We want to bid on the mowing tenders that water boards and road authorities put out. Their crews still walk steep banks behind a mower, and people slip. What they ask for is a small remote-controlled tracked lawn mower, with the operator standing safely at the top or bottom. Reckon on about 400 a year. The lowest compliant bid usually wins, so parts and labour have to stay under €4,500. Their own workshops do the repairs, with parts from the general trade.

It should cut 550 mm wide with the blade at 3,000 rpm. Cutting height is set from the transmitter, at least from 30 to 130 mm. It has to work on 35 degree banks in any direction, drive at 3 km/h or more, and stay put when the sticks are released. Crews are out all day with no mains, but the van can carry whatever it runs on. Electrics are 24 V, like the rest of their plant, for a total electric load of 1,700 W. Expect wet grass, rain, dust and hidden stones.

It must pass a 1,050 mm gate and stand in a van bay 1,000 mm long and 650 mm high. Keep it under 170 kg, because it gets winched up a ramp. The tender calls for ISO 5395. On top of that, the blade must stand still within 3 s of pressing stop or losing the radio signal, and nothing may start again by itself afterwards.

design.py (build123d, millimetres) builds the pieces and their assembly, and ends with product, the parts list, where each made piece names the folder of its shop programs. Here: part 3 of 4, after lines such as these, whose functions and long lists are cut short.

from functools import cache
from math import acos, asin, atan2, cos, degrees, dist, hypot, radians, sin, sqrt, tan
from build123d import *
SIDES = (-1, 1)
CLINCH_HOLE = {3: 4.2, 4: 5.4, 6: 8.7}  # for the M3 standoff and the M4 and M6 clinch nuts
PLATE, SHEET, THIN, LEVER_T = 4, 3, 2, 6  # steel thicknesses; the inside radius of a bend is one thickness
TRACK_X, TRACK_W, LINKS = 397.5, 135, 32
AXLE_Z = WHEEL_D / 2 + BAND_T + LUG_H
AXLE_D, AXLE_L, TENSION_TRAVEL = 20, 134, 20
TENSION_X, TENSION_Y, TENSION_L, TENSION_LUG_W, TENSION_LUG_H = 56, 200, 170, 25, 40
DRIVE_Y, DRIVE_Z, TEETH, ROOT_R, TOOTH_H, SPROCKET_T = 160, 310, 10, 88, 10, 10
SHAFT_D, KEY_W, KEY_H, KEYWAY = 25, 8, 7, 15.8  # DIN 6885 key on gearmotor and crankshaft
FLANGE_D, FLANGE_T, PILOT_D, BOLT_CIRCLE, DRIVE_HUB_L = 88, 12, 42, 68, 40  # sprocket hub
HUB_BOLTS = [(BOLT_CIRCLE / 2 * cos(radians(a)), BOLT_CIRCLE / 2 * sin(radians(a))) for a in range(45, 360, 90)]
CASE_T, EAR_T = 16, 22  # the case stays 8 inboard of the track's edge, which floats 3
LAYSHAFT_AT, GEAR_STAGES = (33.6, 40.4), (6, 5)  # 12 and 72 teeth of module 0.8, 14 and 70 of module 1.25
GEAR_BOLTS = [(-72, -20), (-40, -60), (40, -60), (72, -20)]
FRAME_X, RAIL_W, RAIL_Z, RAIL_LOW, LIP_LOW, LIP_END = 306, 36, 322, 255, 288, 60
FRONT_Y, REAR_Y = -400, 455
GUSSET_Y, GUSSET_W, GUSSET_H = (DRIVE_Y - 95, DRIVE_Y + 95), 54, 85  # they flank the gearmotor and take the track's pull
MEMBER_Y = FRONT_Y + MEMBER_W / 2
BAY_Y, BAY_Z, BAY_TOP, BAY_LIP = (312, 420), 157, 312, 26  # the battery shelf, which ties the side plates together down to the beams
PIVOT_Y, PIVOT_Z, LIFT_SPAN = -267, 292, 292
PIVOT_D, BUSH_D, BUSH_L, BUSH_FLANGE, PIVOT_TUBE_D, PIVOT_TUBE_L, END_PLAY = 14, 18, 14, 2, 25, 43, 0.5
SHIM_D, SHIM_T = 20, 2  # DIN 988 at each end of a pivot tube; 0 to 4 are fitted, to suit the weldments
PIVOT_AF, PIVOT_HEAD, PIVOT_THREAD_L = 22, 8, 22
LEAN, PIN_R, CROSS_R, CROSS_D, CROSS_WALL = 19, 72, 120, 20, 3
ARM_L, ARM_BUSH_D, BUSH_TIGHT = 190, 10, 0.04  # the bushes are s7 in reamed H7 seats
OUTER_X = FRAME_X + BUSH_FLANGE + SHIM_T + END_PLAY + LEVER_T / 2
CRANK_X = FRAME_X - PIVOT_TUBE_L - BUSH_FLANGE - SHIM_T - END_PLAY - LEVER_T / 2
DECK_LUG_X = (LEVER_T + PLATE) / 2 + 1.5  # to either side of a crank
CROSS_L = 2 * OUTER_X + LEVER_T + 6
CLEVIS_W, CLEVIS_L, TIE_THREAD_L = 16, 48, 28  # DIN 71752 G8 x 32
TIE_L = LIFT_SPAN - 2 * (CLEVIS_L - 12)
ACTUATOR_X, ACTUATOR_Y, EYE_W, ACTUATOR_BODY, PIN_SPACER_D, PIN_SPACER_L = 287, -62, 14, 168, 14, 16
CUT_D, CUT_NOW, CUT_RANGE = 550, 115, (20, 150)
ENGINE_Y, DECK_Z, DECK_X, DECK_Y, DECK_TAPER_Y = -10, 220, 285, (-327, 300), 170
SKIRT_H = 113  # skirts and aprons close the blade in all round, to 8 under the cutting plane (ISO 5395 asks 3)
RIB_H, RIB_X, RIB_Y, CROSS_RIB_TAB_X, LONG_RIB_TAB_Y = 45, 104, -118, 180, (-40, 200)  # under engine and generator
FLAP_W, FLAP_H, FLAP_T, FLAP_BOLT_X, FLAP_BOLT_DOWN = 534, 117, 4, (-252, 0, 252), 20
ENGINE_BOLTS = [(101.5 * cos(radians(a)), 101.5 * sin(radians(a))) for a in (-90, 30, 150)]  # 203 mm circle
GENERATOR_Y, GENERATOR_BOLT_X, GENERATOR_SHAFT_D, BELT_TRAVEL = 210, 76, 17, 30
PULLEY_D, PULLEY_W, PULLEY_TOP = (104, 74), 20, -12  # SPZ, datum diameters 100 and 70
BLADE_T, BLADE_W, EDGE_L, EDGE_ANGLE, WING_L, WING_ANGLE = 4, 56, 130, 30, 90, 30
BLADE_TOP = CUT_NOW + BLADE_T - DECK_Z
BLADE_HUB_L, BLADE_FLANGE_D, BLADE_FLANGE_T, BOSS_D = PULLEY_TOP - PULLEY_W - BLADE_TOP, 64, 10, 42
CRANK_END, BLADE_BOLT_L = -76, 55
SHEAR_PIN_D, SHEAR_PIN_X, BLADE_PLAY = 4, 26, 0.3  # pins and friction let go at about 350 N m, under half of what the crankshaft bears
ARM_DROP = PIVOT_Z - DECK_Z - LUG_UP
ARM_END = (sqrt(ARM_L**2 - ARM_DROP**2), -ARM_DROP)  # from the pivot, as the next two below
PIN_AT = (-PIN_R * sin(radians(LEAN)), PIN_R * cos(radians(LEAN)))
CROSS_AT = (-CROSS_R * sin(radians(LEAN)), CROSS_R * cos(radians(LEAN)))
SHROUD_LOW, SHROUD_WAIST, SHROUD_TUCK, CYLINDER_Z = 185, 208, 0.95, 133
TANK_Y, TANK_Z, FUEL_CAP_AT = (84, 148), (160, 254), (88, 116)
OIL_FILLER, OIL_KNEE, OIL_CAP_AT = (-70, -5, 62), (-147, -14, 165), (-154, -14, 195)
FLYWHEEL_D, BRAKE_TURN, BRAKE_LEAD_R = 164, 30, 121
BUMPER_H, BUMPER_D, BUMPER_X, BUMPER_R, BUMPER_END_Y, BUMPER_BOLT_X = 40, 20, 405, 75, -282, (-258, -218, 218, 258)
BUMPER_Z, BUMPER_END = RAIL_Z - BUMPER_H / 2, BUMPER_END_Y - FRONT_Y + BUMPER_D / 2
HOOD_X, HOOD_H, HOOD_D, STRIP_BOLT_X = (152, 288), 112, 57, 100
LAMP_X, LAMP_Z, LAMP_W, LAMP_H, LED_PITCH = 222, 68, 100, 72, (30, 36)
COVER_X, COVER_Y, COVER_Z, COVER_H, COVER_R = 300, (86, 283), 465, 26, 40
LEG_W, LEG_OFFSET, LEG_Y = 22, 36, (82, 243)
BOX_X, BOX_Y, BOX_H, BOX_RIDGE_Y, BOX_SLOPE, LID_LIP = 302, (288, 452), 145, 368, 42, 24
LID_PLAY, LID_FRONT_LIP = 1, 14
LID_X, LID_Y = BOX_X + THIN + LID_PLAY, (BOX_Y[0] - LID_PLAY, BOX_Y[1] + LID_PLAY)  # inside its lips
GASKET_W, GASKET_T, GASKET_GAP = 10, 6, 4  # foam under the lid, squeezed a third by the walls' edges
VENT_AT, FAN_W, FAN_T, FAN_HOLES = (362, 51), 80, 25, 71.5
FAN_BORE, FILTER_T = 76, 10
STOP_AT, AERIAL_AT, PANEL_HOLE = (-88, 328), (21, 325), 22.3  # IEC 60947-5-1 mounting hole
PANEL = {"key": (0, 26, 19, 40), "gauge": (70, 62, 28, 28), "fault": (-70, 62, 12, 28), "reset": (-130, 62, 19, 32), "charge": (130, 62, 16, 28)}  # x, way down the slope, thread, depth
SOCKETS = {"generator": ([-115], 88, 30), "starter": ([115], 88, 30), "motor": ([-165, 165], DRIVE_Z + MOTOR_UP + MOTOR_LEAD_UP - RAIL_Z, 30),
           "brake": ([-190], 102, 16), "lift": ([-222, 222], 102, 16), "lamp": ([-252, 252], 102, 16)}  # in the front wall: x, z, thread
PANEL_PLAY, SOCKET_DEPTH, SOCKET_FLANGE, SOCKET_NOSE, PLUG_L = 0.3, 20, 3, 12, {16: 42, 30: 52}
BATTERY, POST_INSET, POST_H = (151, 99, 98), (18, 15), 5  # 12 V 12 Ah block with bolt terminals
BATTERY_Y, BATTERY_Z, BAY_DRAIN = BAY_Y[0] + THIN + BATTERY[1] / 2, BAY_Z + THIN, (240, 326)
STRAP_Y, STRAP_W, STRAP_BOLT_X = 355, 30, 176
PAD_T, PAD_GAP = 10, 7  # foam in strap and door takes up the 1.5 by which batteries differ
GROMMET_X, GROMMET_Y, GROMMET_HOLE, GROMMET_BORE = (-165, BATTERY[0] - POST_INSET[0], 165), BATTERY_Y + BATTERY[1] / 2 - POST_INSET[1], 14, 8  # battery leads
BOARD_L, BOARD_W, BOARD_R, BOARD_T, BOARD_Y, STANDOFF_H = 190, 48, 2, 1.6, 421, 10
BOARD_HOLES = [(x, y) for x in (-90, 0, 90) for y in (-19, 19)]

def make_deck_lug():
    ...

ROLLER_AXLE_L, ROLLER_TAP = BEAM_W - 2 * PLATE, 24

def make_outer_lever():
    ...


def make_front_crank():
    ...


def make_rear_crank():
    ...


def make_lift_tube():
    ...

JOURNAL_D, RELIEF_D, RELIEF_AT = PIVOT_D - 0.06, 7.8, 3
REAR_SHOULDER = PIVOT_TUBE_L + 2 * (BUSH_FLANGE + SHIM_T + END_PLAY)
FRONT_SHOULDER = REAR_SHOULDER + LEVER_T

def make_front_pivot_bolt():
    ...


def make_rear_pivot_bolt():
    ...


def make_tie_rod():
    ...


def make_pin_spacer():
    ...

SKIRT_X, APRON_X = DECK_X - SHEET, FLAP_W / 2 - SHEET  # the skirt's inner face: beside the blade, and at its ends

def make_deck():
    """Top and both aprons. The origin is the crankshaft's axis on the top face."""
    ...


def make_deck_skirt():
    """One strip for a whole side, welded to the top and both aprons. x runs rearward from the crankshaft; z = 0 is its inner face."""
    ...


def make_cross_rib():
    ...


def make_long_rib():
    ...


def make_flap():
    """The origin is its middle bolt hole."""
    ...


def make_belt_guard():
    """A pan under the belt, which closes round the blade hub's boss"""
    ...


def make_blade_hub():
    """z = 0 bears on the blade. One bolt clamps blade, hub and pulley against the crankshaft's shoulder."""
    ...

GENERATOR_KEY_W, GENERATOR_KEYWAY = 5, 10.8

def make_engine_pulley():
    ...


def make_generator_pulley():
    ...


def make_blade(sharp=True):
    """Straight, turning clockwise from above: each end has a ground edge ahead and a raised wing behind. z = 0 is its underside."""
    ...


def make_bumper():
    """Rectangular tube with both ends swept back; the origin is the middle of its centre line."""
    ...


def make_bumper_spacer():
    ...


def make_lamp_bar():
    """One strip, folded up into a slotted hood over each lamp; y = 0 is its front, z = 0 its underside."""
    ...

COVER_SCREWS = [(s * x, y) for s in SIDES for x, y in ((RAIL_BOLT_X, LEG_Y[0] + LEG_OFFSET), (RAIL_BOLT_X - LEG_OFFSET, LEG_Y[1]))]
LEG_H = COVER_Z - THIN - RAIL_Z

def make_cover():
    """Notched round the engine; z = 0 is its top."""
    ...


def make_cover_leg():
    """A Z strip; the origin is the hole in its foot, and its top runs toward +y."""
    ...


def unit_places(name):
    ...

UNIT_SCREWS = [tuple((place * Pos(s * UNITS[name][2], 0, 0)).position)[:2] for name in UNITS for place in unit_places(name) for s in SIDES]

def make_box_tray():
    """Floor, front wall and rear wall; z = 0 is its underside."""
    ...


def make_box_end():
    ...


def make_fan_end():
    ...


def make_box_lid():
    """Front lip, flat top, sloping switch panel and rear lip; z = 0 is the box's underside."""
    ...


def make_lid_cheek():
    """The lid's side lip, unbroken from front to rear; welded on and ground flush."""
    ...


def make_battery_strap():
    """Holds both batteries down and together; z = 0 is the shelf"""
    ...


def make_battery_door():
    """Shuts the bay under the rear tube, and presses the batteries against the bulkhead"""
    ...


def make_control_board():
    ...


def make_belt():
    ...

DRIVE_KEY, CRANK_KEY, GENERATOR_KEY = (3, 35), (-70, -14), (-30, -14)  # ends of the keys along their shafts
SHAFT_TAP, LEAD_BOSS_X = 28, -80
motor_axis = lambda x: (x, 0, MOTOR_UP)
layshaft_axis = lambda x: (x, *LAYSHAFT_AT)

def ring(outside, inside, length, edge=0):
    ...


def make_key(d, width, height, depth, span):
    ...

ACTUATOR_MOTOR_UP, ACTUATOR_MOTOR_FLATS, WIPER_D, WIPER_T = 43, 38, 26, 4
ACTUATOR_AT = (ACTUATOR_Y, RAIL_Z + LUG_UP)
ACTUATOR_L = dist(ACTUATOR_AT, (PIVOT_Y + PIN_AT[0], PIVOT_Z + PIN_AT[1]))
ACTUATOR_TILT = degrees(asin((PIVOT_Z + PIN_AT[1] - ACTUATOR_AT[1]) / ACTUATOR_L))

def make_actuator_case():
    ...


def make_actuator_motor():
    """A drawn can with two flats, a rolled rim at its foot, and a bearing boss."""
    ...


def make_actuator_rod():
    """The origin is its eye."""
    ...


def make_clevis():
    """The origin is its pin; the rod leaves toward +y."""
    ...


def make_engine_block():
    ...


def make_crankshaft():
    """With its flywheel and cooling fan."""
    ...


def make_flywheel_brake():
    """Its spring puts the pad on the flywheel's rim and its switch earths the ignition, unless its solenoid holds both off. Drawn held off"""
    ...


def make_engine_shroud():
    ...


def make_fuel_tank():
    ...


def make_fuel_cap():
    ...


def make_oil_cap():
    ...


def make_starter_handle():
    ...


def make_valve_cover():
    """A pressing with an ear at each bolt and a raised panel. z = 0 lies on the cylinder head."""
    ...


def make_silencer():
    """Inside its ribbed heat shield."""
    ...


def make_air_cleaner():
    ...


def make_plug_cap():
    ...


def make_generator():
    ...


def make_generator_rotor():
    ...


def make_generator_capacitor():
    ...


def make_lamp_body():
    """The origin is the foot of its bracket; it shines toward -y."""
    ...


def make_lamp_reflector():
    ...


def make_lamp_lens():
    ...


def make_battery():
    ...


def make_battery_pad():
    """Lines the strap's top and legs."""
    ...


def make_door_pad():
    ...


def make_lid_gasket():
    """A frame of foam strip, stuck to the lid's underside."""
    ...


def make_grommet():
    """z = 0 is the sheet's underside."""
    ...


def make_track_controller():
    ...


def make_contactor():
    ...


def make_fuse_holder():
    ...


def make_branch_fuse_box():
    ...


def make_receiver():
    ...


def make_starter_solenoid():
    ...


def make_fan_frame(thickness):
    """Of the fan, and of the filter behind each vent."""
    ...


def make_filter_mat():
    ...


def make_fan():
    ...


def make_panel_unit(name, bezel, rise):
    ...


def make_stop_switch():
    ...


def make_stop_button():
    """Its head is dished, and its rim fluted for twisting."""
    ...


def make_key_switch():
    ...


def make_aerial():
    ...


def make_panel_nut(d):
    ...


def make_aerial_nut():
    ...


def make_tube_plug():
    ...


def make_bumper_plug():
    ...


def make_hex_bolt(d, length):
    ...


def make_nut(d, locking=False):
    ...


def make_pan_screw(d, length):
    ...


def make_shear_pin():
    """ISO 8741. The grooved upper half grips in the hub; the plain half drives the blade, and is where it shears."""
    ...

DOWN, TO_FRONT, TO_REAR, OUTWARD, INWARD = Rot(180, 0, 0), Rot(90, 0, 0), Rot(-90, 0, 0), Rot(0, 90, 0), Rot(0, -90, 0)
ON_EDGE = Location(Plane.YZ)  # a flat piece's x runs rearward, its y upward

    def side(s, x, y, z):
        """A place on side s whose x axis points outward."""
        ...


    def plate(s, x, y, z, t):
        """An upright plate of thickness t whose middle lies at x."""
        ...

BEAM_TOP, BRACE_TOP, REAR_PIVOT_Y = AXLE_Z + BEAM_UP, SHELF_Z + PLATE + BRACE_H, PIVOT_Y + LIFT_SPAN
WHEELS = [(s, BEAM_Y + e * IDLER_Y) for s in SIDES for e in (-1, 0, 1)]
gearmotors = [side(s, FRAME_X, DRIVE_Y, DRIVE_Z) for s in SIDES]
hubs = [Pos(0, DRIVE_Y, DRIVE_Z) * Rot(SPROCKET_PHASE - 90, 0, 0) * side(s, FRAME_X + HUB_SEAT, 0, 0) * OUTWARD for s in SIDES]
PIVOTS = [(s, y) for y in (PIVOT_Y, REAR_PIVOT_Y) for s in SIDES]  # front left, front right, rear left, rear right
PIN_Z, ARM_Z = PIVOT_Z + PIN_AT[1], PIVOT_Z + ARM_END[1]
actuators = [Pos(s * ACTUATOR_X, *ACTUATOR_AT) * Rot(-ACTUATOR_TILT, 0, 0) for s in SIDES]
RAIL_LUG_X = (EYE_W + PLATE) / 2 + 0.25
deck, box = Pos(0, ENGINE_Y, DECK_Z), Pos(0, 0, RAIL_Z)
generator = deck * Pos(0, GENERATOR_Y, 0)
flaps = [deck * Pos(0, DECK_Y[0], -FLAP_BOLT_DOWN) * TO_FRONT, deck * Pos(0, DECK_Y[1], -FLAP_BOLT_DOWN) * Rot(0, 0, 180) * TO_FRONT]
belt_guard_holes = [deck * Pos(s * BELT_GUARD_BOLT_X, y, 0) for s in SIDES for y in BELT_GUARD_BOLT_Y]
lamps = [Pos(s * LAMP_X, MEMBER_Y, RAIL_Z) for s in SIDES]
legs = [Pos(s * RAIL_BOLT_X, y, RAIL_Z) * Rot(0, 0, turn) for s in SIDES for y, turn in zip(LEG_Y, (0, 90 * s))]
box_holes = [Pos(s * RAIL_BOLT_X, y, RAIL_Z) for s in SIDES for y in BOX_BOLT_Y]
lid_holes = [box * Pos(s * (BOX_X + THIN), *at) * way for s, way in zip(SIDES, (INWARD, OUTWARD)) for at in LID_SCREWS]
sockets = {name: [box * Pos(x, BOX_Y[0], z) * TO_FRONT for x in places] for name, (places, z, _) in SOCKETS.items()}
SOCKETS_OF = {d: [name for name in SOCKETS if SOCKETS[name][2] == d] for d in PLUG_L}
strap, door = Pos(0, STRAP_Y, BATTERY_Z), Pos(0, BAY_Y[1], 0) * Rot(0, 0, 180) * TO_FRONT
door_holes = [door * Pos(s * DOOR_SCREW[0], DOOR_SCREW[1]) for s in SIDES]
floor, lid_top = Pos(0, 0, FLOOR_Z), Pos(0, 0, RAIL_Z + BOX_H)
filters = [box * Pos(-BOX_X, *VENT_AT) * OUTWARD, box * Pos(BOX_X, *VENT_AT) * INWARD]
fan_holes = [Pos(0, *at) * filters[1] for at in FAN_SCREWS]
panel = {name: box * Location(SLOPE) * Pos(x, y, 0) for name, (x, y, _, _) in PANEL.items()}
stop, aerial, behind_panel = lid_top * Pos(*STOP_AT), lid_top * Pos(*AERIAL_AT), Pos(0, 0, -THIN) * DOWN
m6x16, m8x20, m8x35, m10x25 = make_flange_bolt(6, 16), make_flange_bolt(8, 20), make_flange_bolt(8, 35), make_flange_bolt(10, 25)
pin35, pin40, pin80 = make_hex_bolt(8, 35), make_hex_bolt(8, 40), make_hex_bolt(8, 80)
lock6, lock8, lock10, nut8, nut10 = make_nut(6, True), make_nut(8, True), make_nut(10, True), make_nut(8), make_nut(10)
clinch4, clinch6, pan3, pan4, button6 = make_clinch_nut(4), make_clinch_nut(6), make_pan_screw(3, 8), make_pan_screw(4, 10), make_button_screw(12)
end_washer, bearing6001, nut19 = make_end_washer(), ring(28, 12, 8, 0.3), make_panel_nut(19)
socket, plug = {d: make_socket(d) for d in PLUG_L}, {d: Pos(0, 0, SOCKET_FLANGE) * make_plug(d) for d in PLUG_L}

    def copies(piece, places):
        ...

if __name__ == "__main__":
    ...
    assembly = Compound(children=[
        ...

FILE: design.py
        *copies(m10x25, [at * Pos(0, 0, DRIVE_HUB_L + PLATE) for at in hubs]),  # Shaft bolt
        # deck lift
        Pos(0, PIVOT_Y + CROSS_AT[0], PIVOT_Z + CROSS_AT[1]) * make_lift_tube(),  # Lift tube-1
        *copies(make_tube_plug(), [side(s, CROSS_L / 2, PIVOT_Y + CROSS_AT[0], PIVOT_Z + CROSS_AT[1]) * OUTWARD for s in SIDES]),  # Lift tube plug
        *copies(make_outer_lever(), [plate(s, OUTER_X, PIVOT_Y, PIVOT_Z, LEVER_T) for s in SIDES]),  # Outer lever
        *copies(make_front_crank(), [plate(s, CRANK_X, PIVOT_Y, PIVOT_Z, LEVER_T) for s in SIDES]),  # Front crank
        *copies(make_rear_crank(), [plate(s, CRANK_X, REAR_PIVOT_Y, PIVOT_Z, LEVER_T) for s in SIDES]),  # Rear crank
        *copies(ring(ARM_BUSH_D + BUSH_TIGHT, 8.06, LEVER_T), [plate(s, CRANK_X, y + ARM_END[0], ARM_Z, LEVER_T) for s, y in PIVOTS]),  # Arm bush
        *copies(make_front_pivot_bolt(), [side(s, CRANK_X + LEVER_T / 2 + FRONT_SHOULDER, PIVOT_Y, PIVOT_Z) * OUTWARD for s in SIDES]),  # Front pivot bolt
        *copies(make_rear_pivot_bolt(), [side(s, CRANK_X + LEVER_T / 2 + REAR_SHOULDER, REAR_PIVOT_Y, PIVOT_Z) * OUTWARD for s in SIDES]),  # Rear pivot bolt
        *copies(lock10, [side(s, CRANK_X - LEVER_T / 2, y, PIVOT_Z) * INWARD for s, y in PIVOTS]),  # Pivot nut
        *copies(ring(SHIM_D, PIVOT_D, SHIM_T), [side(s, x, y, PIVOT_Z) * way * Pos(0, 0, BUSH_FLANGE) for s, y in PIVOTS for x, way in ((FRAME_X, OUTWARD), (FRAME_X - PIVOT_TUBE_L, INWARD))]),  # Pivot shim
        *copies(make_tie_rod(), [Pos(s * CRANK_X, PIVOT_Y + PIN_AT[0] + LIFT_SPAN / 2, PIN_Z) * TO_REAR for s in SIDES]),  # Tie rod
        *copies(make_clevis(), [Pos(s * CRANK_X, y + PIN_AT[0], PIN_Z) * Rot(0, 0, 0 if y == PIVOT_Y else 180) for s, y in PIVOTS]),  # Clevis
        *copies(nut8, [Pos(s * CRANK_X, y + PIN_AT[0], PIN_Z) * (TO_REAR if y == PIVOT_Y else TO_FRONT) * Pos(0, 0, CLEVIS_L) for s, y in PIVOTS]),  # Tie rod nut
        *copies(pin80, [side(s, CRANK_X - CLEVIS_W / 2 - 0.2, PIVOT_Y + PIN_AT[0], PIN_Z) * INWARD for s in SIDES]),  # Lever pin
        *copies(lock8, [side(s, OUTER_X + LEVER_T / 2, PIVOT_Y + PIN_AT[0], PIN_Z) * OUTWARD for s in SIDES]),  # Lever pin nut
        *copies(pin35, [side(s, CRANK_X + CLEVIS_W / 2 + 0.2, REAR_PIVOT_Y + PIN_AT[0], PIN_Z) * OUTWARD for s in SIDES]),  # Clevis pin
        *copies(lock8, [side(s, CRANK_X - CLEVIS_W / 2 - 0.2, REAR_PIVOT_Y + PIN_AT[0], PIN_Z) * INWARD for s in SIDES]),  # Clevis pin nut
        *copies(make_pin_spacer(), [Pos(s * ACTUATOR_X, PIVOT_Y + PIN_AT[0], PIN_Z) * side(k, EYE_W / 2 + 0.25, 0, 0) * OUTWARD for s in SIDES for k in SIDES]),  # Pin spacer
        *copies(make_actuator_case(), actuators),  # Actuator case
        *copies(make_actuator_motor(), actuators),  # Actuator motor
        *copies(make_actuator_rod(), [at * Pos(0, -ACTUATOR_L, 0) for at in actuators]),  # Actuator rod
        *copies(ring(WIPER_D, 20, WIPER_T, 0.5), [at * Pos(0, WIPER_T - 1 - ACTUATOR_BODY, 0) * TO_FRONT for at in actuators]),  # Actuator wiper
        *copies(pin40, [side(s, ACTUATOR_X - RAIL_LUG_X - PLATE / 2, *ACTUATOR_AT) * INWARD for s in SIDES]),  # Actuator pin
        *copies(lock8, [side(s, ACTUATOR_X + RAIL_LUG_X + PLATE / 2, *ACTUATOR_AT) * OUTWARD for s in SIDES]),  # Actuator pin nut
        # deck
        deck * make_deck(),  # Deck-1
        *copies(make_deck_skirt(), [deck * Location(Plane((s * SKIRT_X, 0, -SKIRT_H / 2), x_dir=(0, 1, 0), z_dir=(-s, 0, 0))) for s in SIDES]),  # Deck skirt
        deck * Pos(0, RIB_Y + SHEET / 2, 0) * TO_FRONT * make_cross_rib(),  # Cross rib-1
        *copies(make_long_rib(), [deck * plate(s, RIB_X, 0, 0, SHEET) for s in SIDES]),  # Long rib
        *copies(make_deck_lug(), [plate(s, CRANK_X + k * DECK_LUG_X, y + ARM_END[0], ARM_Z, PLATE) for s, y in PIVOTS for k in SIDES]),  # Deck lug
        *copies(pin35, [side(s, CRANK_X - DECK_LUG_X - PLATE / 2, y + ARM_END[0], ARM_Z) * INWARD for s, y in PIVOTS]),  # Deck pin
        *copies(lock8, [side(s, CRANK_X + DECK_LUG_X + PLATE / 2, y + ARM_END[0], ARM_Z) * OUTWARD for s, y in PIVOTS]),  # Deck pin nut
        *copies(make_flap(), flaps),  # Flap
        *copies(m6x16, [at * Pos(x, 0, FLAP_T) for at in flaps for x in FLAP_BOLT_X]),  # Flap bolt
        *copies(lock6, [at * Pos(x, 0, -SHEET) * DOWN for at in flaps for x in FLAP_BOLT_X]),  # Flap nut
        deck * make_engine_block(),  # Engine block-1
        deck * make_crankshaft(),  # Crankshaft-1
        deck * Rot(0, 0, BRAKE_TURN) * make_flywheel_brake(),  # Flywheel brake-1
        deck * make_engine_shroud(),  # Engine shroud-1
        deck * make_fuel_tank(),  # Fuel tank-1
        deck * Pos(*FUEL_CAP_AT, 278) * make_fuel_cap(),  # Fuel cap-1
        deck * Location(Plane(OIL_CAP_AT, z_dir=Vector(OIL_CAP_AT) - Vector(OIL_KNEE))) * make_oil_cap(),  # Oil cap-1
        deck * Pos(-88, 118, TANK_Z[1]) * make_starter_handle(),  # Starter handle-1
        deck * Pos(0, -244, CYLINDER_Z) * TO_FRONT * make_valve_cover(),  # Valve cover-1
        deck * make_silencer(),  # Silencer-1
        deck * make_air_cleaner(),  # Air cleaner-1
        deck * Pos(-54, -228, 158) * make_plug_cap(),  # Spark plug cap-1
        *copies(m8x20, [deck * Pos(x, y, -SHEET) * DOWN for x, y in ENGINE_BOLTS]),  # Engine bolt
        deck * make_key(SHAFT_D, KEY_W, KEY_H, 4, CRANK_KEY),  # Crankshaft key-1
        deck * Pos(0, 0, PULLEY_TOP - PULLEY_W) * make_engine_pulley(),  # Engine pulley-1
        deck * Pos(0, 0, BLADE_TOP) * make_blade_hub(),  # Blade hub-1
        deck * Pos(0, 0, BLADE_TOP - BLADE_T) * make_blade(),  # Blade-1
        *copies(make_shear_pin(), [deck * Pos(s * SHEAR_PIN_X, 0, BLADE_TOP - BLADE_T) for s in SIDES]),  # Shear pin
        deck * Pos(0, 0, BLADE_TOP - BLADE_T - PLATE) * DOWN * make_hex_bolt(10, BLADE_BOLT_L),  # Blade bolt-1
        generator * make_generator(),  # Generator-1
        generator * make_generator_rotor(),  # Generator rotor-1
        generator * make_generator_capacitor(),  # Generator capacitor-1
        *copies(m8x20, [generator * Pos(s * GENERATOR_BOLT_X, 0, -SHEET) * DOWN for s in SIDES]),  # Generator bolt
        generator * make_key(GENERATOR_SHAFT_D, GENERATOR_KEY_W, 5, 3, GENERATOR_KEY),  # Generator key-1
        generator * Pos(0, 0, PULLEY_TOP - PULLEY_W) * make_generator_pulley(),  # Generator pulley-1
        generator * Pos(0, 0, PULLEY_TOP - PULLEY_W - PLATE) * DOWN * m8x20,  # Pulley bolt-1
        deck * Pos(0, 0, PULLEY_TOP - PULLEY_W / 2) * make_belt(),  # V-belt-1
        deck * Pos(0, 0, -SHEET) * make_belt_guard(),  # Belt guard-1
        *copies(m6x16, [at * Pos(0, 0, -SHEET - THIN) * DOWN for at in belt_guard_holes]),  # Belt guard bolt
        *copies(lock6, belt_guard_holes),  # Belt guard nut
        # front
        Pos(0, FRONT_Y - BUMPER_D / 2, BUMPER_Z) * make_bumper(),  # Bumper-1
        *copies(make_bumper_plug(), [Pos(s * BUMPER_X, BUMPER_END_Y, BUMPER_Z) * TO_REAR for s in SIDES]),  # Bumper plug
        *copies(make_bumper_spacer(), [Pos(x, FRONT_Y, BUMPER_Z) * TO_FRONT for x in BUMPER_BOLT_X]),  # Bumper spacer
        *copies(m8x35, [Pos(x, FRONT_Y - BUMPER_D, BUMPER_Z) * TO_FRONT for x in BUMPER_BOLT_X]),  # Bumper bolt
        *copies(lock8, [Pos(x, FRONT_Y + SHEET, BUMPER_Z) * TO_REAR for x in BUMPER_BOLT_X]),  # Bumper nut
        *copies(make_lamp_body(), lamps),  # Lamp body
        *copies(make_lamp_reflector(), [at * Pos(0, -8, LAMP_Z) * TO_FRONT for at in lamps]),  # Lamp reflector
        *copies(make_lamp_lens(), [at * Pos(0, -18, LAMP_Z) * TO_FRONT for at in lamps]),  # Lamp lens
        *copies(m8x20, [at * Pos(0, 0, -SHEET) * DOWN for at in lamps]),  # Lamp bolt
        Pos(0, FRONT_Y, RAIL_Z) * make_lamp_bar(),  # Lamp bar-1
        *copies(m8x20, [Pos(s * STRIP_BOLT_X, MEMBER_Y, RAIL_Z + THIN) for s in SIDES]),  # Lamp bar bolt
        *copies(lock8, [Pos(s * STRIP_BOLT_X, MEMBER_Y, RAIL_Z - SHEET) * DOWN for s in SIDES]),  # Lamp bar nut
        # cover
        *copies(make_cover_leg(), legs),  # Cover leg
        *copies(m8x20, [at * Pos(0, 0, SHEET) for at in legs]),  # Leg bolt
        *copies(lock8, [at * Pos(0, 0, -PLATE) * DOWN for at in legs]),  # Leg nut
        *copies(clinch6, [at * Pos(0, LEG_OFFSET, LEG_H - SHEET) * DOWN for at in legs]),  # Leg clinch nut
        Pos(0, 0, COVER_Z) * make_cover(),  # Cover-1
        *copies(button6, [Pos(x, y, COVER_Z) for x, y in COVER_SCREWS]),  # Cover screw, thread lock
        # batteries
        *copies(make_battery(), [Pos(s * BATTERY[0] / 2, BATTERY_Y, BATTERY_Z) for s in SIDES]),  # Battery
        strap * make_battery_strap(),  # Battery strap-1
        strap * make_battery_pad(),  # Battery pad-1
        *copies(clinch6, [strap * Pos(s * STRAP_BOLT_X, 0, THIN) for s in SIDES]),  # Strap clinch nut
        *copies(button6, [strap * Pos(s * STRAP_BOLT_X, 0, 0) * behind_panel for s in SIDES]),  # Strap screw, thread lock
        door * make_battery_door(),  # Battery door-1
        Pos(0, BAY_Y[1], BATTERY_Z + BATTERY[2] / 3) * make_door_pad(),  # Door pad-1
        *copies(clinch6, [at * behind_panel for at in door_holes]),  # Door clinch nut
        *copies(button6, [at * Pos(0, 0, THIN) for at in door_holes]),  # Door screw, thread lock
        # electrical box
        box * make_box_tray(),  # Box tray-1
        box * Pos(-BOX_X - THIN, 0, 0) * ON_EDGE * make_box_end(),  # Box end-1
        box * Pos(BOX_X, 0, 0) * ON_EDGE * make_fan_end(),  # Fan end-1
        *copies(m8x20, [at * Pos(0, 0, THIN) for at in box_holes]),  # Box bolt
        *copies(lock8, [at * Pos(0, 0, -PLATE) * DOWN for at in box_holes]),  # Box nut
        *copies(clinch6, [at * behind_panel for at in lid_holes]),  # Lid clinch nut
        *copies(clinch4, [box * Pos(x, y, 0) * DOWN for x, y in UNIT_SCREWS]),  # Unit clinch nut
        *copies(ring(CLINCH_HOLE[3], 3, STANDOFF_H), [box * Pos(x, BOARD_Y + y, 0) for x, y in BOARD_HOLES]),  # Board standoff

        *copies(make_grommet(), [box * Pos(x, GROMMET_Y, 0) for x in GROMMET_X]),  # Grommet
        sockets["generator"][0] * socket[30],  # Generator socket-1
        sockets["generator"][0] * plug[30],  # Generator plug-1
        sockets["starter"][0] * socket[30],  # Starter socket-1
        sockets["starter"][0] * plug[30],  # Starter plug-1
        *copies(socket[30], sockets["motor"]),  # Motor socket
        *copies(plug[30], sockets["motor"]),  # Motor plug
        sockets["brake"][0] * socket[16],  # Brake socket-1
        sockets["brake"][0] * plug[16],  # Brake plug-1
        *copies(socket[16], sockets["lift"]),  # Lift socket
        *copies(plug[16], sockets["lift"]),  # Lift plug
        *copies(socket[16], sockets["lamp"]),  # Lamp socket
        *copies(plug[16], sockets["lamp"]),  # Lamp plug
        *copies(make_panel_nut(30), [at * behind_panel for name in SOCKETS_OF[30] for at in sockets[name]]),  # Large socket nut
        *copies(make_panel_nut(16), [at * behind_panel for name in SOCKETS_OF[16] for at in sockets[name]]),  # Small socket nut
        *copies(make_track_controller(), [floor * at for at in unit_places("controller")]),  # Track controller
        floor * unit_places("contactor")[0] * make_contactor(),  # Contactor-1
        floor * unit_places("solenoid")[0] * make_starter_solenoid(),  # Starter solenoid-1
        floor * unit_places("branch fuses")[0] * make_branch_fuse_box(),  # Branch fuse box-1
        floor * unit_places("fuse")[0] * make_fuse_holder(),  # Main fuse-1
        floor * unit_places("receiver")[0] * make_receiver(),  # Receiver-1
        *copies(pan4, [floor * Pos(x, y, 3) for x, y in UNIT_SCREWS]),  # Unit screw, nylon patch
        box * Pos(0, BOARD_Y, STANDOFF_H) * make_control_board(),  # Control board-1
        *copies(pan3, [box * Pos(x, BOARD_Y + y, STANDOFF_H + BOARD_T) for x, y in BOARD_HOLES]),  # Board screw, thread lock
        *copies(make_fan_frame(FILTER_T), filters),  # Filter frame
        *copies(make_filter_mat(), filters),  # Filter mat
        filters[1] * Pos(0, 0, FILTER_T) * make_fan(),  # Fan-1
        *copies(make_pan_screw(4, 45), [at * behind_panel for at in fan_holes]),  # Fan screw
        *copies(make_nut(4, True), [at * Pos(0, 0, FILTER_T + FAN_T) for at in fan_holes]),  # Fan nut
        box * make_box_lid(),  # Box lid-1
        *copies(make_lid_cheek(), [plate(s, LID_X + THIN / 2, 0, RAIL_Z, THIN) for s in SIDES]),  # Lid cheek
        box * make_lid_gasket(),  # Lid gasket-1
        *copies(button6, [at * Pos(0, 0, LID_PLAY + THIN) for at in lid_holes]),  # Lid screw, thread lock
        stop * make_stop_switch(),  # Emergency stop switch-1
        stop * make_stop_button(),  # Emergency stop button-1
        stop * behind_panel * make_panel_nut(PANEL_HOLE - PANEL_PLAY),  # Stop switch nut-1
        aerial * make_aerial(),  # Aerial-1
        aerial * behind_panel * make_aerial_nut(),  # Aerial nut-1
        panel["key"] * make_key_switch(),  # Main switch-1
        panel["key"] * behind_panel * nut19,  # Main switch nut-1
        panel["reset"] * make_panel_unit("reset", 22, 4),  # Reset button-1
        panel["reset"] * behind_panel * nut19,  # Reset button nut-1
        panel["charge"] * make_panel_unit("charge", 22, 8),  # Charging socket-1
        panel["charge"] * behind_panel * make_panel_nut(PANEL["charge"][2]),  # Charging socket nut-1
        panel["gauge"] * make_panel_unit("gauge", 36, 4),  # Battery gauge-1
        panel["gauge"] * behind_panel * make_panel_nut(PANEL["gauge"][2]),  # Gauge nut-1
        panel["fault"] * make_panel_unit("fault", 16, 4),  # Fault lamp-1
        panel["fault"] * behind_panel * make_panel_nut(PANEL["fault"][2]),  # Fault lamp nut-1
    ])

    # ------------------------------------------------------------ product

    def nos(name, *numbers):
        return [f"{name}-{k}" for k in numbers]

    def lot(name, size, k=0):
        """The k-th run of `size` copies of a piece."""
        return nos(name, *range(k * size + 1, (k + 1) * size + 1))

    def made(name, material, finish, **more):
        return {name: {"folder": name.lower().replace(" ", "_"), "material": material, "finish": finish, **more}}

    def bought(what, finish, *names, **more):
        return {name: {"bought": what, **({"finish": finish} if finish else {}), **more} for name in names}

    def unit(what, parts):
        """The parts of one bought unit: name, finish, material, grams, and its tapped holes."""
        return {name: {"bought": what, "finish": finish, "material": material, "grams": grams, **({"threads": list(taps)} if taps else {})} for name, finish, material, grams, *taps in parts}

    PITCH = {3: 0.5, 4: 0.7, 6: 1, 8: 1.25, 10: 1.5}

    def thread(d, a, b, male=False, pitch=None):
        return {"male": male, "d": d, "pitch": pitch or PITCH[d], "from": list(a), "to": list(b)}

    def flange_bolts(d, length, *names):
        return bought(f"flange bolt DIN 6921 M{d}x{length} 8.8, serrated, self-locking", YELLOW_ZINC, *names, material="steel", threads=[thread(d, (0, 0, 0), (0, 0, -length), True)])

    def pin_bolts(length, *names):
        return bought(f"hexagon bolt DIN 931 M8x{length} 8.8 with plain shank", "zinc steel", *names, material="steel", threads=[thread(8, (0, 0, 22 - length), (0, 0, -length), True)])

    def panel_part(name, nut, what, finish, grams, d, depth, material="PA6"):
        return {**bought(what, finish, name, material=material, grams=grams, threads=[thread(d, (0, 0, 0), (0, 0, -depth), True, 1)]),
                **bought(f"panel nut M{d}x1", "black plastic", nut, material="PA6", threads=[thread(d, (0, 0, 0), (0, 0, 4), False, 1)])}

    def connector(name, what):
        """A socket in the box's front wall, and the plug on its lead."""
        d, shell = SOCKETS[name][2], {"material": "PA6-GF30"}
        outside = [thread(d, (0, 0, 0), (0, 0, -12), True, 1), thread(d, (0, 0, SOCKET_FLANGE), (0, 0, SOCKET_FLANGE + SOCKET_NOSE), True, 1)]
        return {**bought(f"keyed panel socket M{d}, IP67, {what}", "black plastic", f"{name.capitalize()} socket", **shell, threads=outside),
                **bought(f"keyed cable plug M{d}, IP67, {what}", "black plastic", f"{name.capitalize()} plug", **shell, threads=[thread(d, (0, 0, 1), (0, 0, SOCKET_NOSE), False, 1)])}

    GREEN, BLACK, YELLOW_ZINC = "#22b25f paint", "black paint", "#c9a36b zinc"
    S235, DC01, C45 = "mild steel S235", "steel DC01", "steel C45"
    pivot_thread = lambda shoulder: [thread(10, (0, 0, -shoulder - RELIEF_AT - 3), (0, 0, -shoulder - PIVOT_THREAD_L), True)]

    pieces = {
        **{k: v for name in ("Left side plate", "Right side plate", "Front member", "Cross member", "Track beam", "Beam diaphragm", "Brace cap", "Gusset", "Tension lug", "Pivot tube") for k, v in made(name, S235, GREEN).items()},
        **{k: v for name in ("Battery shelf", "Shelf brace", "Battery door", "Lamp bar", "Cover", "Box tray", "Box end", "Fan end", "Box lid", "Lid cheek") for k, v in made(name, DC01, GREEN).items()},
        **{k: v for name in ("Front crank", "Rear crank", "Lift tube", "Bumper", "Cover leg", "Left sprocket guard", "Right sprocket guard") for k, v in made(name, S235, BLACK).items()},
        **{k: v for name in ("Deck", "Deck skirt", "Cross rib", "Long rib", "Deck lug") for k, v in made(name, S235, BLACK).items()},
        **{k: v for name in ("Belt guard", "Battery strap") for k, v in made(name, DC01, BLACK).items()},
        **{k: v for name in ("Wheel spacer", "Pin spacer", "Bumper spacer", "End washer") for k, v in made(name, S235, "zinc steel").items()},
        **made("Outer lever", S235, BLACK, threads=[thread(8, (*PIN_AT, 0), (*PIN_AT, LEVER_T))]),
        **made("Actuator lug", S235, GREEN, folder="pin_lug"),
        **made("Wheel", "cast iron", "dark grey paint"),
        **made("Idler axle", C45, "blackened steel", threads=[thread(10, (0, -AXLE_D / 2, s * TENSION_X), (0, AXLE_D / 2, s * TENSION_X)) for s in SIDES]),
        **made("Roller axle", C45, "zinc steel", threads=[thread(10, (0, 0, s * ROLLER_AXLE_L / 2), (0, 0, s * (ROLLER_AXLE_L / 2 - ROLLER_TAP))) for s in SIDES]),
        **made("Sprocket", "wear steel 450 HB", BLACK),
        **made("Sprocket hub", C45, "zinc steel", threads=[thread(8, (*at, 0), (*at, FLANGE_T)) for at in HUB_BOLTS]), **made("Blade hub", C45, "zinc steel"),
        **made("Front pivot bolt", C45, "zinc steel", threads=pivot_thread(FRONT_SHOULDER)), **made("Rear pivot bolt", C45, "zinc steel", threads=pivot_thread(REAR_SHOULDER)),
        **made("Tie rod", S235, YELLOW_ZINC, threads=[thread(8, (0, 0, s * TIE_L / 2), (0, 0, s * (TIE_L / 2 - TIE_THREAD_L)), True) for s in SIDES]),
        **made("Engine pulley", "aluminium 6061-T6", "aluminium"), **made("Generator pulley", "aluminium 6061-T6", "aluminium"),
        **made("Blade", "alloy steel 42CrMo4", "blackened steel"),
        **made("Flap", "rubber EPDM", "#242428 rubber"),
        **made("Control board", "FR4", "green plastic"),
        **bought("rubber track 135 x 60 x 32, steel cord, an endless toothed belt", "#2e2826 rubber", "Track", material="rubber NR", grams=8500),
        **bought("V-belt SPZ 687", "black rubber", "V-belt", material="rubber CR", grams=50),  # the generator's slots give 658 to 717
        **unit("brushless motor 24 V 800 W 3000 rpm with Hall encoder, brake 4 N m and gearbox 30:1", [
            ("Gear case", "aluminium", "aluminium A380", 1250, *[thread(8, (0, y, z), (EAR_T, y, z)) for y, z in GEAR_BOLTS]), ("Motor can", BLACK, "steel", 430),
            ("Motor stator", "copper", "steel", 1050), ("Motor rotor", "steel", "steel", 1050), ("Motor end shield", "aluminium", "aluminium A380", 280),
            ("Motor brake", BLACK, "steel", 550), ("Rotor bearing", "steel", "steel", 22), ("Layshaft", "steel", "steel", 255), ("Layshaft bearing", "steel", "steel", 22),
            ("Tail bearing", "steel", "steel", 39), ("Output bearing", "steel", "steel", 115),
            ("Output seal", "black rubber", "rubber NBR", 12), ("Output shaft", "steel", "steel", 1400, thread(10, (0, 0, DRIVE_HUB_L - 1), (0, 0, DRIVE_HUB_L - 1 - SHAFT_TAP)))]),
        **unit("linear actuator 24 V 1000 N 7 mm/s, 55 mm stroke, self-locking lead screw, limit switches", [
            ("Actuator case", "aluminium", "aluminium 6063-T6", 520), ("Actuator motor", BLACK, "steel", 380), ("Actuator rod", "chrome", "stainless steel 304", 150),
            ("Actuator wiper", "#2b4a9c plastic", "TPU", 2)]),
        **unit("petrol engine, four-stroke mower motor 223 cc 7 hp 3000 rpm, vertical shaft, 24 V electric start, spring-applied flywheel brake 5 N m", [
            ("Engine block", "#2c2c2e paint", "aluminium A380", 8200, *[thread(8, (x, y, 0), (x, y, 20)) for x, y in ENGINE_BOLTS]),
            ("Crankshaft", "steel", "steel", 4300, thread(10, (0, 0, CRANK_END), (0, 0, CRANK_END + SHAFT_TAP))), ("Flywheel brake", "zinc steel", "steel", 260),
            ("Engine shroud", "#2b2828 plastic", "PA6-GF30", 950), ("Fuel tank", "#1f1f20 plastic", "HDPE", 450), ("Fuel cap", "#1f1f20 plastic", "HDPE", 50),
            ("Oil cap", "#f7a51b plastic", "PA6", 35), ("Starter handle", "black plastic", "PA6", 35), ("Valve cover", "chrome", "steel", 180),
            ("Silencer", "#302a2a paint", "steel", 1250), ("Air cleaner", "#2b2828 plastic", "PA6", 480), ("Spark plug cap", "steel", "steel", 70)]),
        **unit("generator 28 V 1500 W, permanent magnet, with regulator", [
            ("Generator", "#202022 paint", "aluminium A380", 2700, *[thread(8, (s * GENERATOR_BOLT_X, 0, 0), (s * GENERATOR_BOLT_X, 0, 20)) for s in SIDES]),
            ("Generator rotor", "steel", "steel", 1750, thread(8, (0, 0, PULLEY_TOP - PULLEY_W + 1), (0, 0, PULLEY_TOP - PULLEY_W + 23))), ("Generator capacitor", "#2b56a8 plastic", "aluminium 1050-H14", 90)]),
        **unit("LED work lamp 24 V 18 W, six LEDs, IP67", [
            ("Lamp body", BLACK, "aluminium A380", 260, thread(8, (0, 0, 0), (0, 0, 20))), ("Lamp reflector", "chrome", "PC", 30), ("Lamp lens", "clear", "PC", 15)]),
        **unit("emergency stop button 22 mm, 40 mm head, twist to release, 24 V 10 A", [
            ("Emergency stop switch", "#f5c518 plastic", "PA6", 45, thread(PANEL_HOLE - PANEL_PLAY, (0, 0, 0), (0, 0, -12), True, 1)), ("Emergency stop button", "#e0282e plastic", "PA6", 15)]),
        **bought("panel nut M22x1", "black plastic", "Stop switch nut", material="PA6", threads=[thread(PANEL_HOLE - PANEL_PLAY, (0, 0, 0), (0, 0, 4), False, 1)]),
        **bought("outside antenna 2.4 GHz on an SMA bulkhead connector", "black plastic", "Aerial", material="PA6", grams=20, threads=[thread(6.3, (0, 0, 0), (0, 0, -12), True, 0.7)]),
        **bought("SMA bulkhead nut 1/4-36, nickel plated", "chrome", "Aerial nut", material="brass C360", threads=[thread(6.3, (0, 0, 0), (0, 0, 2.4), False, 0.7)]),
        **panel_part("Main switch", "Main switch nut", "key switch 24 V 20 A", "chrome", 45, 19, 14, "zinc"),
        **panel_part("Battery gauge", "Gauge nut", "battery gauge 24 V 0.5 W", "black plastic", 25, 28, 14),
        **panel_part("Fault lamp", "Fault lamp nut", "indicator lamp 24 V 0.5 W", "#e0282e plastic", 8, 12, 14),
        **panel_part("Reset button", "Reset button nut", "momentary push button 24 V 5 A, IP65", "black plastic", 20, 19, 14),
        **panel_part("Charging socket", "Charging socket nut", "charging socket 24 V 10 A with cap, IP65", "black plastic", 15, 16, 14),
        **connector("generator", "2 poles 100 A, key A"), **connector("starter", "2 poles 100 A, key B"), **connector("motor", "3 poles 80 A and 7 poles 5 A"),
        **connector("lift", "2 poles 5 A"), **connector("lamp", "3 poles 5 A"), **connector("brake", "4 poles 5 A"),
        **{k: v for d, size in ((16, "Small"), (30, "Large")) for k, v in bought(f"panel nut M{d}x1", "black plastic", f"{size} socket nut", material="PA6", threads=[thread(d, (0, 0, 0), (0, 0, 4), False, 1)]).items()},
        **bought("battery 12 V 12 Ah, sealed lead-acid", "#2a2a2c plastic", "Battery", material="ABS", grams=3900),
        **bought("brushless motor controller 24 V 80 A with brake output", "aluminium", "Track controller", material="aluminium 6063-T6", grams=380),
        **bought("contactor 24 V 200 A, coil 4 W", "black plastic", "Contactor", material="PBT-GF30", grams=300),
        **bought("fuse holder with 125 A fuse, 32 V", "black plastic", "Main fuse", material="PBT-GF30", grams=55),
        **bought("fuse box 32 V with four fuses: 70 A, 70 A, 10 A and 10 A", "black plastic", "Branch fuse box", material="PBT-GF30", grams=130),
        **bought("radio receiver 2.4 GHz 5 V 0.3 W, PPM output, lead to an outside aerial", "black plastic", "Receiver", material="ABS", grams=18),
        **bought("starter solenoid 24 V 100 A", YELLOW_ZINC, "Starter solenoid", material="steel", grams=230),
        **bought("fan 80 x 25, 24 V 2 W", "black plastic", "Fan", material="PBT-GF30", grams=80),
        **unit("fan filter 80 x 80 x 10, washable open-cell mat in a frame", [("Filter frame", "black plastic", "ABS", 15), ("Filter mat", "black rubber", "foam", 1)]),
        **bought(f"grommet for hole {GROMMET_HOLE} in sheet {THIN}, bore {GROMMET_BORE}", "black rubber", "Grommet", material="rubber EPDM"),
        **bought("ribbed plug for tube 40 x 20 x 2", "black plastic", "Bumper plug", material="LDPE"),
        **bought("ribbed plug for tube 20 x 3", "black plastic", "Lift tube plug", material="LDPE"),
        **bought(f"self-adhesive EPDM foam strip {STRAP_W} x {PAD_T}", "black rubber", "Battery pad", "Door pad", material="foam"),
        **bought(f"self-adhesive closed-cell EPDM foam strip {GASKET_W} x {GASKET_T}", "black rubber", "Lid gasket", material="foam"),
        **unit("ball bearing 6204-2RS, 20 x 47 x 14, sealed", [("Wheel bearing outer ring", "steel", "bearing steel 100Cr6", 72), ("Wheel bearing inner ring", "steel", "bearing steel 100Cr6", 35)]),
        **bought(f"shim ring DIN 988 {PIVOT_D} x {SHIM_D} x {SHIM_T}", "steel", "Pivot shim", material="stainless steel 304"),
        **bought(f"grooved pin ISO 8741 {SHEAR_PIN_D} x {BLADE_FLANGE_T + BLADE_T}, unhardened", "steel", "Shear pin", material="steel"),  # a sheared one is punched out from above
        **bought("flanged bush 14 x 18 x 14, oiled sintered bronze", "bronze", "Pivot bush", material="sintered bronze"),
        **bought("plain bush 8 x 10 x 6, bronze", "bronze", "Arm bush", material="phosphor bronze"),
        **bought("clevis DIN 71752 G8 x 32", YELLOW_ZINC, "Clevis", material="steel", threads=[thread(8, (0, 32, 0), (0, CLEVIS_L, 0))]),
        **bought("parallel key DIN 6885 A 8 x 7 x 32", "steel", "Drive key", material="steel"),
        **bought("parallel key DIN 6885 A 8 x 7 x 56", "steel", "Crankshaft key", material="steel"),
        **bought("parallel key DIN 6885 A 5 x 5 x 16", "steel", "Generator key", material="steel"),
        **flange_bolts(6, 16, "Guard bolt", "Belt guard bolt"),
        "Flap bolt": {**flange_bolts(6, 16, "Flap bolt")["Flap bolt"], "finish": "zinc steel"},
        **flange_bolts(8, 20, "Gearmotor bolt", "Sprocket bolt", "Engine bolt", "Generator bolt", "Pulley bolt", "Lamp bolt", "Lamp bar bolt", "Leg bolt", "Box bolt"),
        **flange_bolts(8, 35, "Bumper bolt"), **flange_bolts(10, 25, "Roller bolt", "Shaft bolt"),
        **pin_bolts(35, "Clevis pin", "Deck pin"), **pin_bolts(40, "Actuator pin"), **pin_bolts(80, "Lever pin"),  # their lock nuts leave the links free
        **bought(f"hexagon bolt DIN 931 M10x{BLADE_BOLT_L} 8.8 with plain shank, nylon patch", "zinc steel", "Blade bolt", material="steel",
                 threads=[thread(10, (0, 0, 26 - BLADE_BOLT_L), (0, 0, -BLADE_BOLT_L), True)]),  # tightened to 45 N m
        **bought(f"ROD M10x{TENSION_L}", "zinc steel", "Tension screw"),
        **bought("ISO4032 M10", "zinc steel", "Tension nut", "Tension lock nut"), **bought("ISO4032 M8", YELLOW_ZINC, "Tie rod nut"),
        **bought("ISO7040 M6", "zinc steel", "Guard nut", "Flap nut", "Belt guard nut"),
        **bought("ISO7040 M8", "zinc steel", "Lever pin nut", "Clevis pin nut", "Actuator pin nut", "Deck pin nut", "Bumper nut", "Lamp bar nut", "Leg nut", "Box nut"),
        **bought("ISO7040 M10", "zinc steel", "Pivot nut"),  # tightened to 15 N m
        **bought("CLINCH M6", None, "Leg clinch nut", "Lid clinch nut", "Strap clinch nut", "Door clinch nut"), **bought("CLINCH M4", None, "Unit clinch nut"),
        **bought(f"STANDOFF M3x{STANDOFF_H}", None, "Board standoff"),
        **bought("ISO7380 M6x12", "zinc steel", "Cover screw, thread lock", "Strap screw, thread lock", "Door screw, thread lock"), **bought("ISO7380 M6x12", YELLOW_ZINC, "Lid screw, thread lock"),
        **bought("ISO7045 M4x10", "zinc steel", "Unit screw, nylon patch"), **bought("ISO7045 M3x8", "zinc steel", "Board screw, thread lock"),
        **bought("ISO7045 M4x45", "zinc steel", "Fan screw"), **bought("ISO10511 M4", "zinc steel", "Fan nut"),
    }

    HANDS = [(0, -1, "left"), (1, 1, "right")]  # index, side, name
    SIDE_PLATES = ["Left side plate-1", "Right side plate-1"]
    WHEEL_NAMES = [f"{hand} {place}" for _, _, hand in HANDS for place in ("front idler", "roller", "rear idler")]
    ENGINE = [f"{name}-1" for name in ("Engine block", "Engine shroud", "Fuel tank", "Fuel cap", "Oil cap", "Starter handle", "Valve cover", "Silencer", "Air cleaner", "Spark plug cap", "Flywheel brake")]
    DECK_PLATES = [*lot("Deck skirt", 2), "Cross rib-1", *lot("Long rib", 2), *lot("Deck lug", 8)]

    bodies = {
        "frame": SIDE_PLATES,
        "lift shaft": ["Lift tube-1", *lot("Lift tube plug", 2), *lot("Outer lever", 2), *lot("Front crank", 2), *lot("Arm bush", 2), *lot("Front pivot bolt", 2), *lot("Pivot nut", 2), *lot("Lever pin", 2),
                       *lot("Lever pin nut", 2), *lot("Pin spacer", 4)],
        "deck": ["Deck-1", *DECK_PLATES, *lot("Deck pin", 4), *lot("Deck pin nut", 4), *lot("Flap", 2), *lot("Flap bolt", 6), *lot("Flap nut", 6), *ENGINE, *lot("Engine bolt", 3),
                 "Generator-1", "Generator capacitor-1", *lot("Generator bolt", 2), "V-belt-1", "Belt guard-1", *lot("Belt guard bolt", 4), *lot("Belt guard nut", 4)],
        "blade": ["Crankshaft-1", "Crankshaft key-1", "Engine pulley-1", "Blade hub-1", *lot("Shear pin", 2), "Blade-1", "End washer-3", "Blade bolt-1"],
        "generator rotor": ["Generator rotor-1", "Generator key-1", "Generator pulley-1", "End washer-4", "Pulley bolt-1"],
        **{name: [f"Wheel-{k + 1}", *lot("Wheel bearing outer ring", 2, k)] for k, name in enumerate(WHEEL_NAMES)},
    }

    def hinge(name, on, at, axis=(1, 0, 0), **more):
        return {"name": name, "type": "hinge", "on": on, "moves": name, "at": list(at), "axis": list(axis), **more}

    def swing(cut):
        return round(degrees(asin(ARM_DROP / ARM_L) - asin((ARM_DROP + CUT_NOW - cut) / ARM_L)), 1)

    def stroke(cut):
        lean = radians(LEAN + swing(cut))
        return dist(ACTUATOR_AT, (PIVOT_Y - PIN_R * sin(lean), PIVOT_Z + PIN_R * cos(lean))) - ACTUATOR_L

    LIFT, STROKE = [swing(cut) for cut in CUT_RANGE], [round(stroke(cut) + 0.2 * s, 1) for cut, s in zip(CUT_RANGE, SIDES)]
    joints = [
        hinge("lift shaft", "frame", (0, PIVOT_Y, PIVOT_Z), range=LIFT, holds_by=["Actuator case-1", "Actuator rod-1"]),
        hinge("deck", "lift shaft", (0, PIVOT_Y + ARM_END[0], ARM_Z)),
        hinge("blade", "deck", (0, ENGINE_Y, DECK_Z), (0, 0, -1)),
        hinge("generator rotor", "deck", (0, ENGINE_Y + GENERATOR_Y, DECK_Z), (0, 0, -1)),
        *[hinge(name, "frame", (s * TRACK_X, y, AXLE_Z)) for name, (s, y) in zip(WHEEL_NAMES, WHEELS)],
    ]
    couples = [{"follows": "generator rotor", "drive": "blade", "between": ["Generator pulley-1", "Engine pulley-1"], "belt": "V-belt-1"}]
    drives = [{"joint": "blade", "by": ["Engine block-1", "Crankshaft-1"], "rated": 13, "peak": 14, "speed": 18000, "brake": True}]
    loops = []
    for k, s, hand in HANDS:
        n, sprocket = k + 1, f"{hand} sprocket"
        bodies |= {
            sprocket: [*[f"{name}-{n}" for name in ("Output shaft", "Drive key", "Sprocket hub", "Sprocket", "End washer", "Shaft bolt")], *lot("Sprocket bolt", 4, k)],
            f"{hand} layshaft": [f"Layshaft-{n}"], f"{hand} rotor": [f"Motor rotor-{n}"],
            f"{hand} rear crank": [f"Rear crank-{n}", f"Arm bush-{n + 2}", f"Rear pivot bolt-{n}", f"Pivot nut-{n + 2}", f"Clevis pin-{n}", f"Clevis pin nut-{n}"],
            f"{hand} tie rod": [f"Tie rod-{n}", *nos("Clevis", n, n + 2), *nos("Tie rod nut", n, n + 2)],
            f"{hand} actuator": [f"Actuator case-{n}", f"Actuator motor-{n}", f"Actuator wiper-{n}"], f"{hand} actuator rod": [f"Actuator rod-{n}"],
        }
        front_pin = (s * ACTUATOR_X, PIVOT_Y + PIN_AT[0], PIN_Z)
        joints += [
            hinge(sprocket, "frame", (s * TRACK_X, DRIVE_Y, DRIVE_Z)),
            hinge(f"{hand} layshaft", "frame", (gearmotors[k] * Pos(layshaft_axis(20))).position),
            hinge(f"{hand} rotor", "frame", (gearmotors[k] * Pos(motor_axis(-34))).position),
            hinge(f"{hand} rear crank", "frame", (s * CRANK_X, REAR_PIVOT_Y, PIVOT_Z)),
            hinge(f"{hand} tie rod", "lift shaft", (s * CRANK_X, *front_pin[1:])),
            hinge(f"{hand} actuator", "frame", (s * ACTUATOR_X, *ACTUATOR_AT)),
            {"name": f"{hand} actuator rod", "type": "slide", "on": f"{hand} actuator", "moves": f"{hand} actuator rod", "at": list(front_pin),
             "axis": [0, -cos(radians(ACTUATOR_TILT)), sin(radians(ACTUATOR_TILT))], "range": STROKE},
        ]
        loops += [{"between": pair, "at": list(at), "axis": [1, 0, 0]} for pair, at in (
            (["deck", f"{hand} rear crank"], (s * CRANK_X, REAR_PIVOT_Y + ARM_END[0], ARM_Z)),
            ([f"{hand} tie rod", f"{hand} rear crank"], (s * CRANK_X, REAR_PIVOT_Y + PIN_AT[0], PIN_Z)),
            ([f"{hand} actuator rod", "lift shaft"], front_pin))]
        couples += [
            {"follows": f"{hand} layshaft", "drive": sprocket, "ratio": -GEAR_STAGES[1], "between": [f"Layshaft-{n}", f"Output shaft-{n}"], "unit": True},
            {"follows": f"{hand} rotor", "drive": f"{hand} layshaft", "ratio": -GEAR_STAGES[0], "between": [f"Motor rotor-{n}", f"Layshaft-{n}"], "unit": True},
            *[{"follows": WHEEL_NAMES[w], "drive": sprocket, "between": [f"Wheel-{w + 1}", f"Sprocket-{n}"], "belt": f"Track-{n}"} for w in range(3 * k, 3 * k + 3)],
        ]
        # Both actuators hang on the same relays and move as one; their "brake" is the self-locking lead screw
        drives += [{"joint": sprocket, "by": [f"Motor stator-{n}", f"Motor rotor-{n}"], "rated": 65, "peak": 130, "speed": 600, "brake": True},
                   {"joint": f"{hand} actuator rod", "by": [f"Actuator case-{n}", f"Actuator rod-{n}"], "rated": 1000, "peak": 1500, "speed": 7, "brake": True}]

    def joined(how, host, others):
        return [[other, host, how] for other in others]

    # Frame, lift shaft, deck, box and lid are MIG welded in jigs; the deck's skirts with unbroken seams, ribs and braces with stitches
    joins = [
        *joined("weld", "Lift tube-1", lot("Outer lever", 2) + lot("Front crank", 2)), *joined("weld", "Deck-1", DECK_PLATES),
        *joined("weld", "Cross rib-1", lot("Deck skirt", 2) + lot("Long rib", 2)),
        *joined("weld", "Box tray-1", ["Box end-1", "Fan end-1"]), *joined("weld", "Box lid-1", lot("Lid cheek", 2)),
        ["Battery pad-1", "Battery strap-1", "glue"], ["Door pad-1", "Battery door-1", "glue"], ["Lid gasket-1", "Box lid-1", "glue"], ["Filter frame-1", "Box end-1", "glue"],
        *joined("press", "Bumper-1", lot("Bumper plug", 2)), *joined("press", "Lift tube-1", lot("Lift tube plug", 2)), *joined("press", "Blade hub-1", lot("Shear pin", 2)),
        *joined("press", "Box tray-1", lot("Unit clinch nut", len(UNIT_SCREWS)) + lot("Board standoff", len(BOARD_HOLES))),
        *joined("press", "Box end-1", lot("Lid clinch nut", 2)), *joined("press", "Fan end-1", lot("Lid clinch nut", 2, 1)),
        *joined("press", "Battery strap-1", lot("Strap clinch nut", 2)), *joined("press", "Battery shelf-1", lot("Door clinch nut", 2)),
        *[[f"Leg clinch nut-{n}", f"Cover leg-{n}", "press"] for n in range(1, 5)],
    ]
    for k, s, hand in HANDS:
        n, on_brace = k + 1, lot("Brace cap", 2, k) + lot("Gusset", len(GUSSET_Y), k)
        joins += joined("weld", SIDE_PLATES[k], ["Front member-1", "Cross member-1", "Battery shelf-1", f"Track beam-{n}", f"Shelf brace-{n}", *on_brace, *nos("Pivot tube", n, n + 2), *lot("Actuator lug", 2, k)])
        joins += joined("weld", f"Shelf brace-{n}", on_brace) + joined("weld", f"Track beam-{n}", lot("Tension lug", 4, k) + lot("Beam diaphragm", 2, k))
        joins += [[f"Arm bush-{n}", f"Front crank-{n}", "press"], [f"Arm bush-{n + 2}", f"Rear crank-{n}", "press"]]
    for k in range(4):
        joins += joined("press", f"Pivot tube-{k + 1}", lot("Pivot bush", 2, k))
    for k in range(6):
        joins += joined("press", f"Wheel-{k + 1}", lot("Wheel bearing outer ring", 2, k))

    ABOVE, BELOW, FRONT, REAR, LEFT, RIGHT = (0, 0, 1), (0, 0, -1), (0, -1, 0), (0, 1, 0), (-1, 0, 0), (1, 0, 0)
    X_WAY, Y_WAY = {-1: LEFT, 1: RIGHT}, {-1: FRONT, 1: REAR}

    def put(what, way=None, travel=40):
        return {"put": [what] if isinstance(what, str) else what, **({"from": list(way), "travel": travel} if way else {})}

    def steer(what, *moves):
        """Brought in by several straight moves, listed from its place outward."""
        return {**put(what), "path": [list(move) for move in moves]}

    def group(name, steps, way, travel):
        """Built aside, then brought in as one."""
        return [{"group": name, "steps": steps}, put("@" + name, way, travel)]

    def wheel_steps(k, s):
        out, n = X_WAY[s], k + 1
        bearing = lambda b: [f"Wheel bearing outer ring-{2 * k + b}", f"Wheel bearing inner ring-{2 * k + b}"]
        axle_copy = f"Roller axle-{k // 3 + 1}" if k % 3 == 1 else f"Idler axle-{k // 3 * 2 + k % 3 // 2 + 1}"
        return [put(f"Wheel-{n}"), put(bearing(1), X_WAY[-s]), put(bearing(2), out),
                put(axle_copy, out, 120), put(f"Wheel spacer-{2 * k + 1}", X_WAY[-s], 60), put(f"Wheel spacer-{2 * k + 2}", out, 60)]

    order = [put(SIDE_PLATES[0]), put(["Cross member-1", "Battery shelf-1"], RIGHT, 60), put("Front member-1", RIGHT), put(SIDE_PLATES[1], RIGHT, 60)]
    for k, s, hand in HANDS:  # frame weldment
        n = k + 1
        lugs = lot("Tension lug", 4, k)
        order += group(f"{hand} beam", [put(f"Track beam-{n}"), put(lot("Beam diaphragm", 2, k), BELOW, 80), put(lugs[::2], LEFT), put(lugs[1::2], RIGHT)], BELOW, 60)
        order += [put(f"Shelf brace-{n}", X_WAY[s], 150), *[put(cap, Y_WAY[e], 120) for e, cap in zip(SIDES, lot("Brace cap", 2, k))], put(lot("Gusset", len(GUSSET_Y), k), X_WAY[s], 80),
                  put(nos("Pivot tube", n, n + 2), X_WAY[s], 60), *[put(lug, ABOVE) for lug in lot("Actuator lug", 2, k)]]
    order += [put(lot("Door clinch nut", 2), FRONT, 10)]
    for n in range(1, 5):
        order += group(f"cover leg {n}", [put(f"Cover leg-{n}"), put(f"Leg clinch nut-{n}", BELOW, 10)], ABOVE, 150)
    order += [put(lot("Leg bolt", 4), ABOVE), put(lot("Leg nut", 4), BELOW, 80)]
    for k, s, hand in HANDS:  # running gear and track drives
        n, out, inward = k + 1, X_WAY[s], X_WAY[-s]
        order += [put(nos("Pivot bush", 2 * k + 1, 2 * k + 5), out, 20), put(nos("Pivot bush", 2 * k + 2, 2 * k + 6), inward, 20)]
        order += group(f"{hand} roller", wheel_steps(3 * k + 1, s), BELOW, 130) + [put(f"Roller bolt-{2 * k + 1}", LEFT), put(f"Roller bolt-{2 * k + 2}", RIGHT)]
        for j, e in enumerate(SIDES):
            screws = 2 * k + j
            steps = wheel_steps(3 * k + 2 * j, s) + [put(lot("Tension screw", 2, screws), Y_WAY[-e], 30), put(lot("Tension nut", 2, screws), Y_WAY[-e], 80)]
            order += group(WHEEL_NAMES[3 * k + 2 * j], steps, Y_WAY[e], 200) + [put(lot("Tension lock nut", 2, screws), Y_WAY[-e], 65)]
        gearmotor = [f"{name}-{n}" for name in ("Gear case", "Motor can", "Motor stator", "Motor rotor", "Motor end shield", "Motor brake", "Layshaft", "Tail bearing", "Output bearing", "Output seal", "Output shaft")]
        order += [put(gearmotor + lot("Rotor bearing", 2, k) + lot("Layshaft bearing", 2, k), out, 115), put(lot("Gearmotor bolt", 4, k), inward, 25),
                  put(f"Drive key-{n}", tuple(hubs[k].x_axis.direction), 15), put(f"Sprocket hub-{n}", out, 50), put(f"End washer-{n}", out), put(f"Shaft bolt-{n}", out),
                  put(f"Sprocket-{n}", out, 60), put(lot("Sprocket bolt", 4, k), out), put(f"{hand.capitalize()} sprocket guard-1", out, 50),
                  steer(f"Guard bolt-{2 * k + 1}", (0, 0, 20), (60 * s, 0, 0)), steer(f"Guard bolt-{2 * k + 2}", (0, 0, 20), (0, 90, 0)),
                  put(lot("Guard nut", 2, k), BELOW, 15), {"put": [f"Track-{n}"], "in_place": "wound"}]  # the endless track is levered on with the idlers drawn in
    order += group("lift shaft", [put("Lift tube-1"), *[put(f"{name}-{k + 1}", X_WAY[s], 90) for name in ("Front crank", "Outer lever") for k, s, _ in HANDS],
                                  *[put(f"{name}-{k + 1}", X_WAY[s], 15) for name in ("Arm bush", "Lift tube plug") for k, s, _ in HANDS]], ABOVE, 150)
    for k, s, hand in HANDS:  # lift linkage
        n, out, inward = k + 1, X_WAY[s], X_WAY[-s]
        order += group(f"{hand} rear crank", [put(f"Rear crank-{n}"), put(f"Arm bush-{n + 2}", out, 15)], inward, 80)
        order += [put(nos("Pivot shim", 2 * k + 1, 2 * k + 5), ABOVE, 200), put(nos("Pivot shim", 2 * k + 2, 2 * k + 6), BELOW, 300)]
        order += [put(f"{end} pivot bolt-{n}", out, 90) for end in ("Front", "Rear")] + [put(nos("Pivot nut", n, n + 2), inward, 25)]
    order += group("cutter deck", [
        put("Deck-1"), put(lot("Long rib", 2), BELOW, 120), put("Cross rib-1", BELOW, 120), *[put(f"Deck skirt-{k + 1}", X_WAY[s]) for k, s, _ in HANDS],
        *[put(lot("Deck lug", 8)[k::2], ABOVE) for k in (0, 1)],
        put(ENGINE + ["Crankshaft-1"], ABOVE, 100), put(lot("Engine bolt", 3), BELOW),
        put(["Generator-1", "Generator rotor-1", "Generator capacitor-1"], ABOVE, 50), put(lot("Generator bolt", 2), BELOW),
        put(["Crankshaft key-1", "Generator key-1"], RIGHT, 15), put(["Engine pulley-1", "Generator pulley-1"], BELOW, 80), put("End washer-4", BELOW), put("Pulley bolt-1", BELOW, 60),
        {"put": ["V-belt-1"], "in_place": "wound"},  # the endless belt is laid in with the generator slid forward
        put("Belt guard-1", BELOW, 120), put(lot("Belt guard bolt", 4), BELOW), *[steer(lot("Belt guard nut", 2, k), (0, 0, 14), (150 * s, 0, 0)) for k, s, _ in HANDS],
        *[step for k, e in enumerate(SIDES) for step in (put(f"Flap-{k + 1}", Y_WAY[e]), put(lot("Flap bolt", 3, k), Y_WAY[e]), put(lot("Flap nut", 3, k), Y_WAY[-e], 15))],
        *group("blade hub", [put("Blade hub-1"), put(lot("Shear pin", 2), BELOW, 20)], BELOW, 90),
        put("Blade-1", BELOW), put("End washer-3", BELOW), put("Blade bolt-1", BELOW, 70)], BELOW, 500)
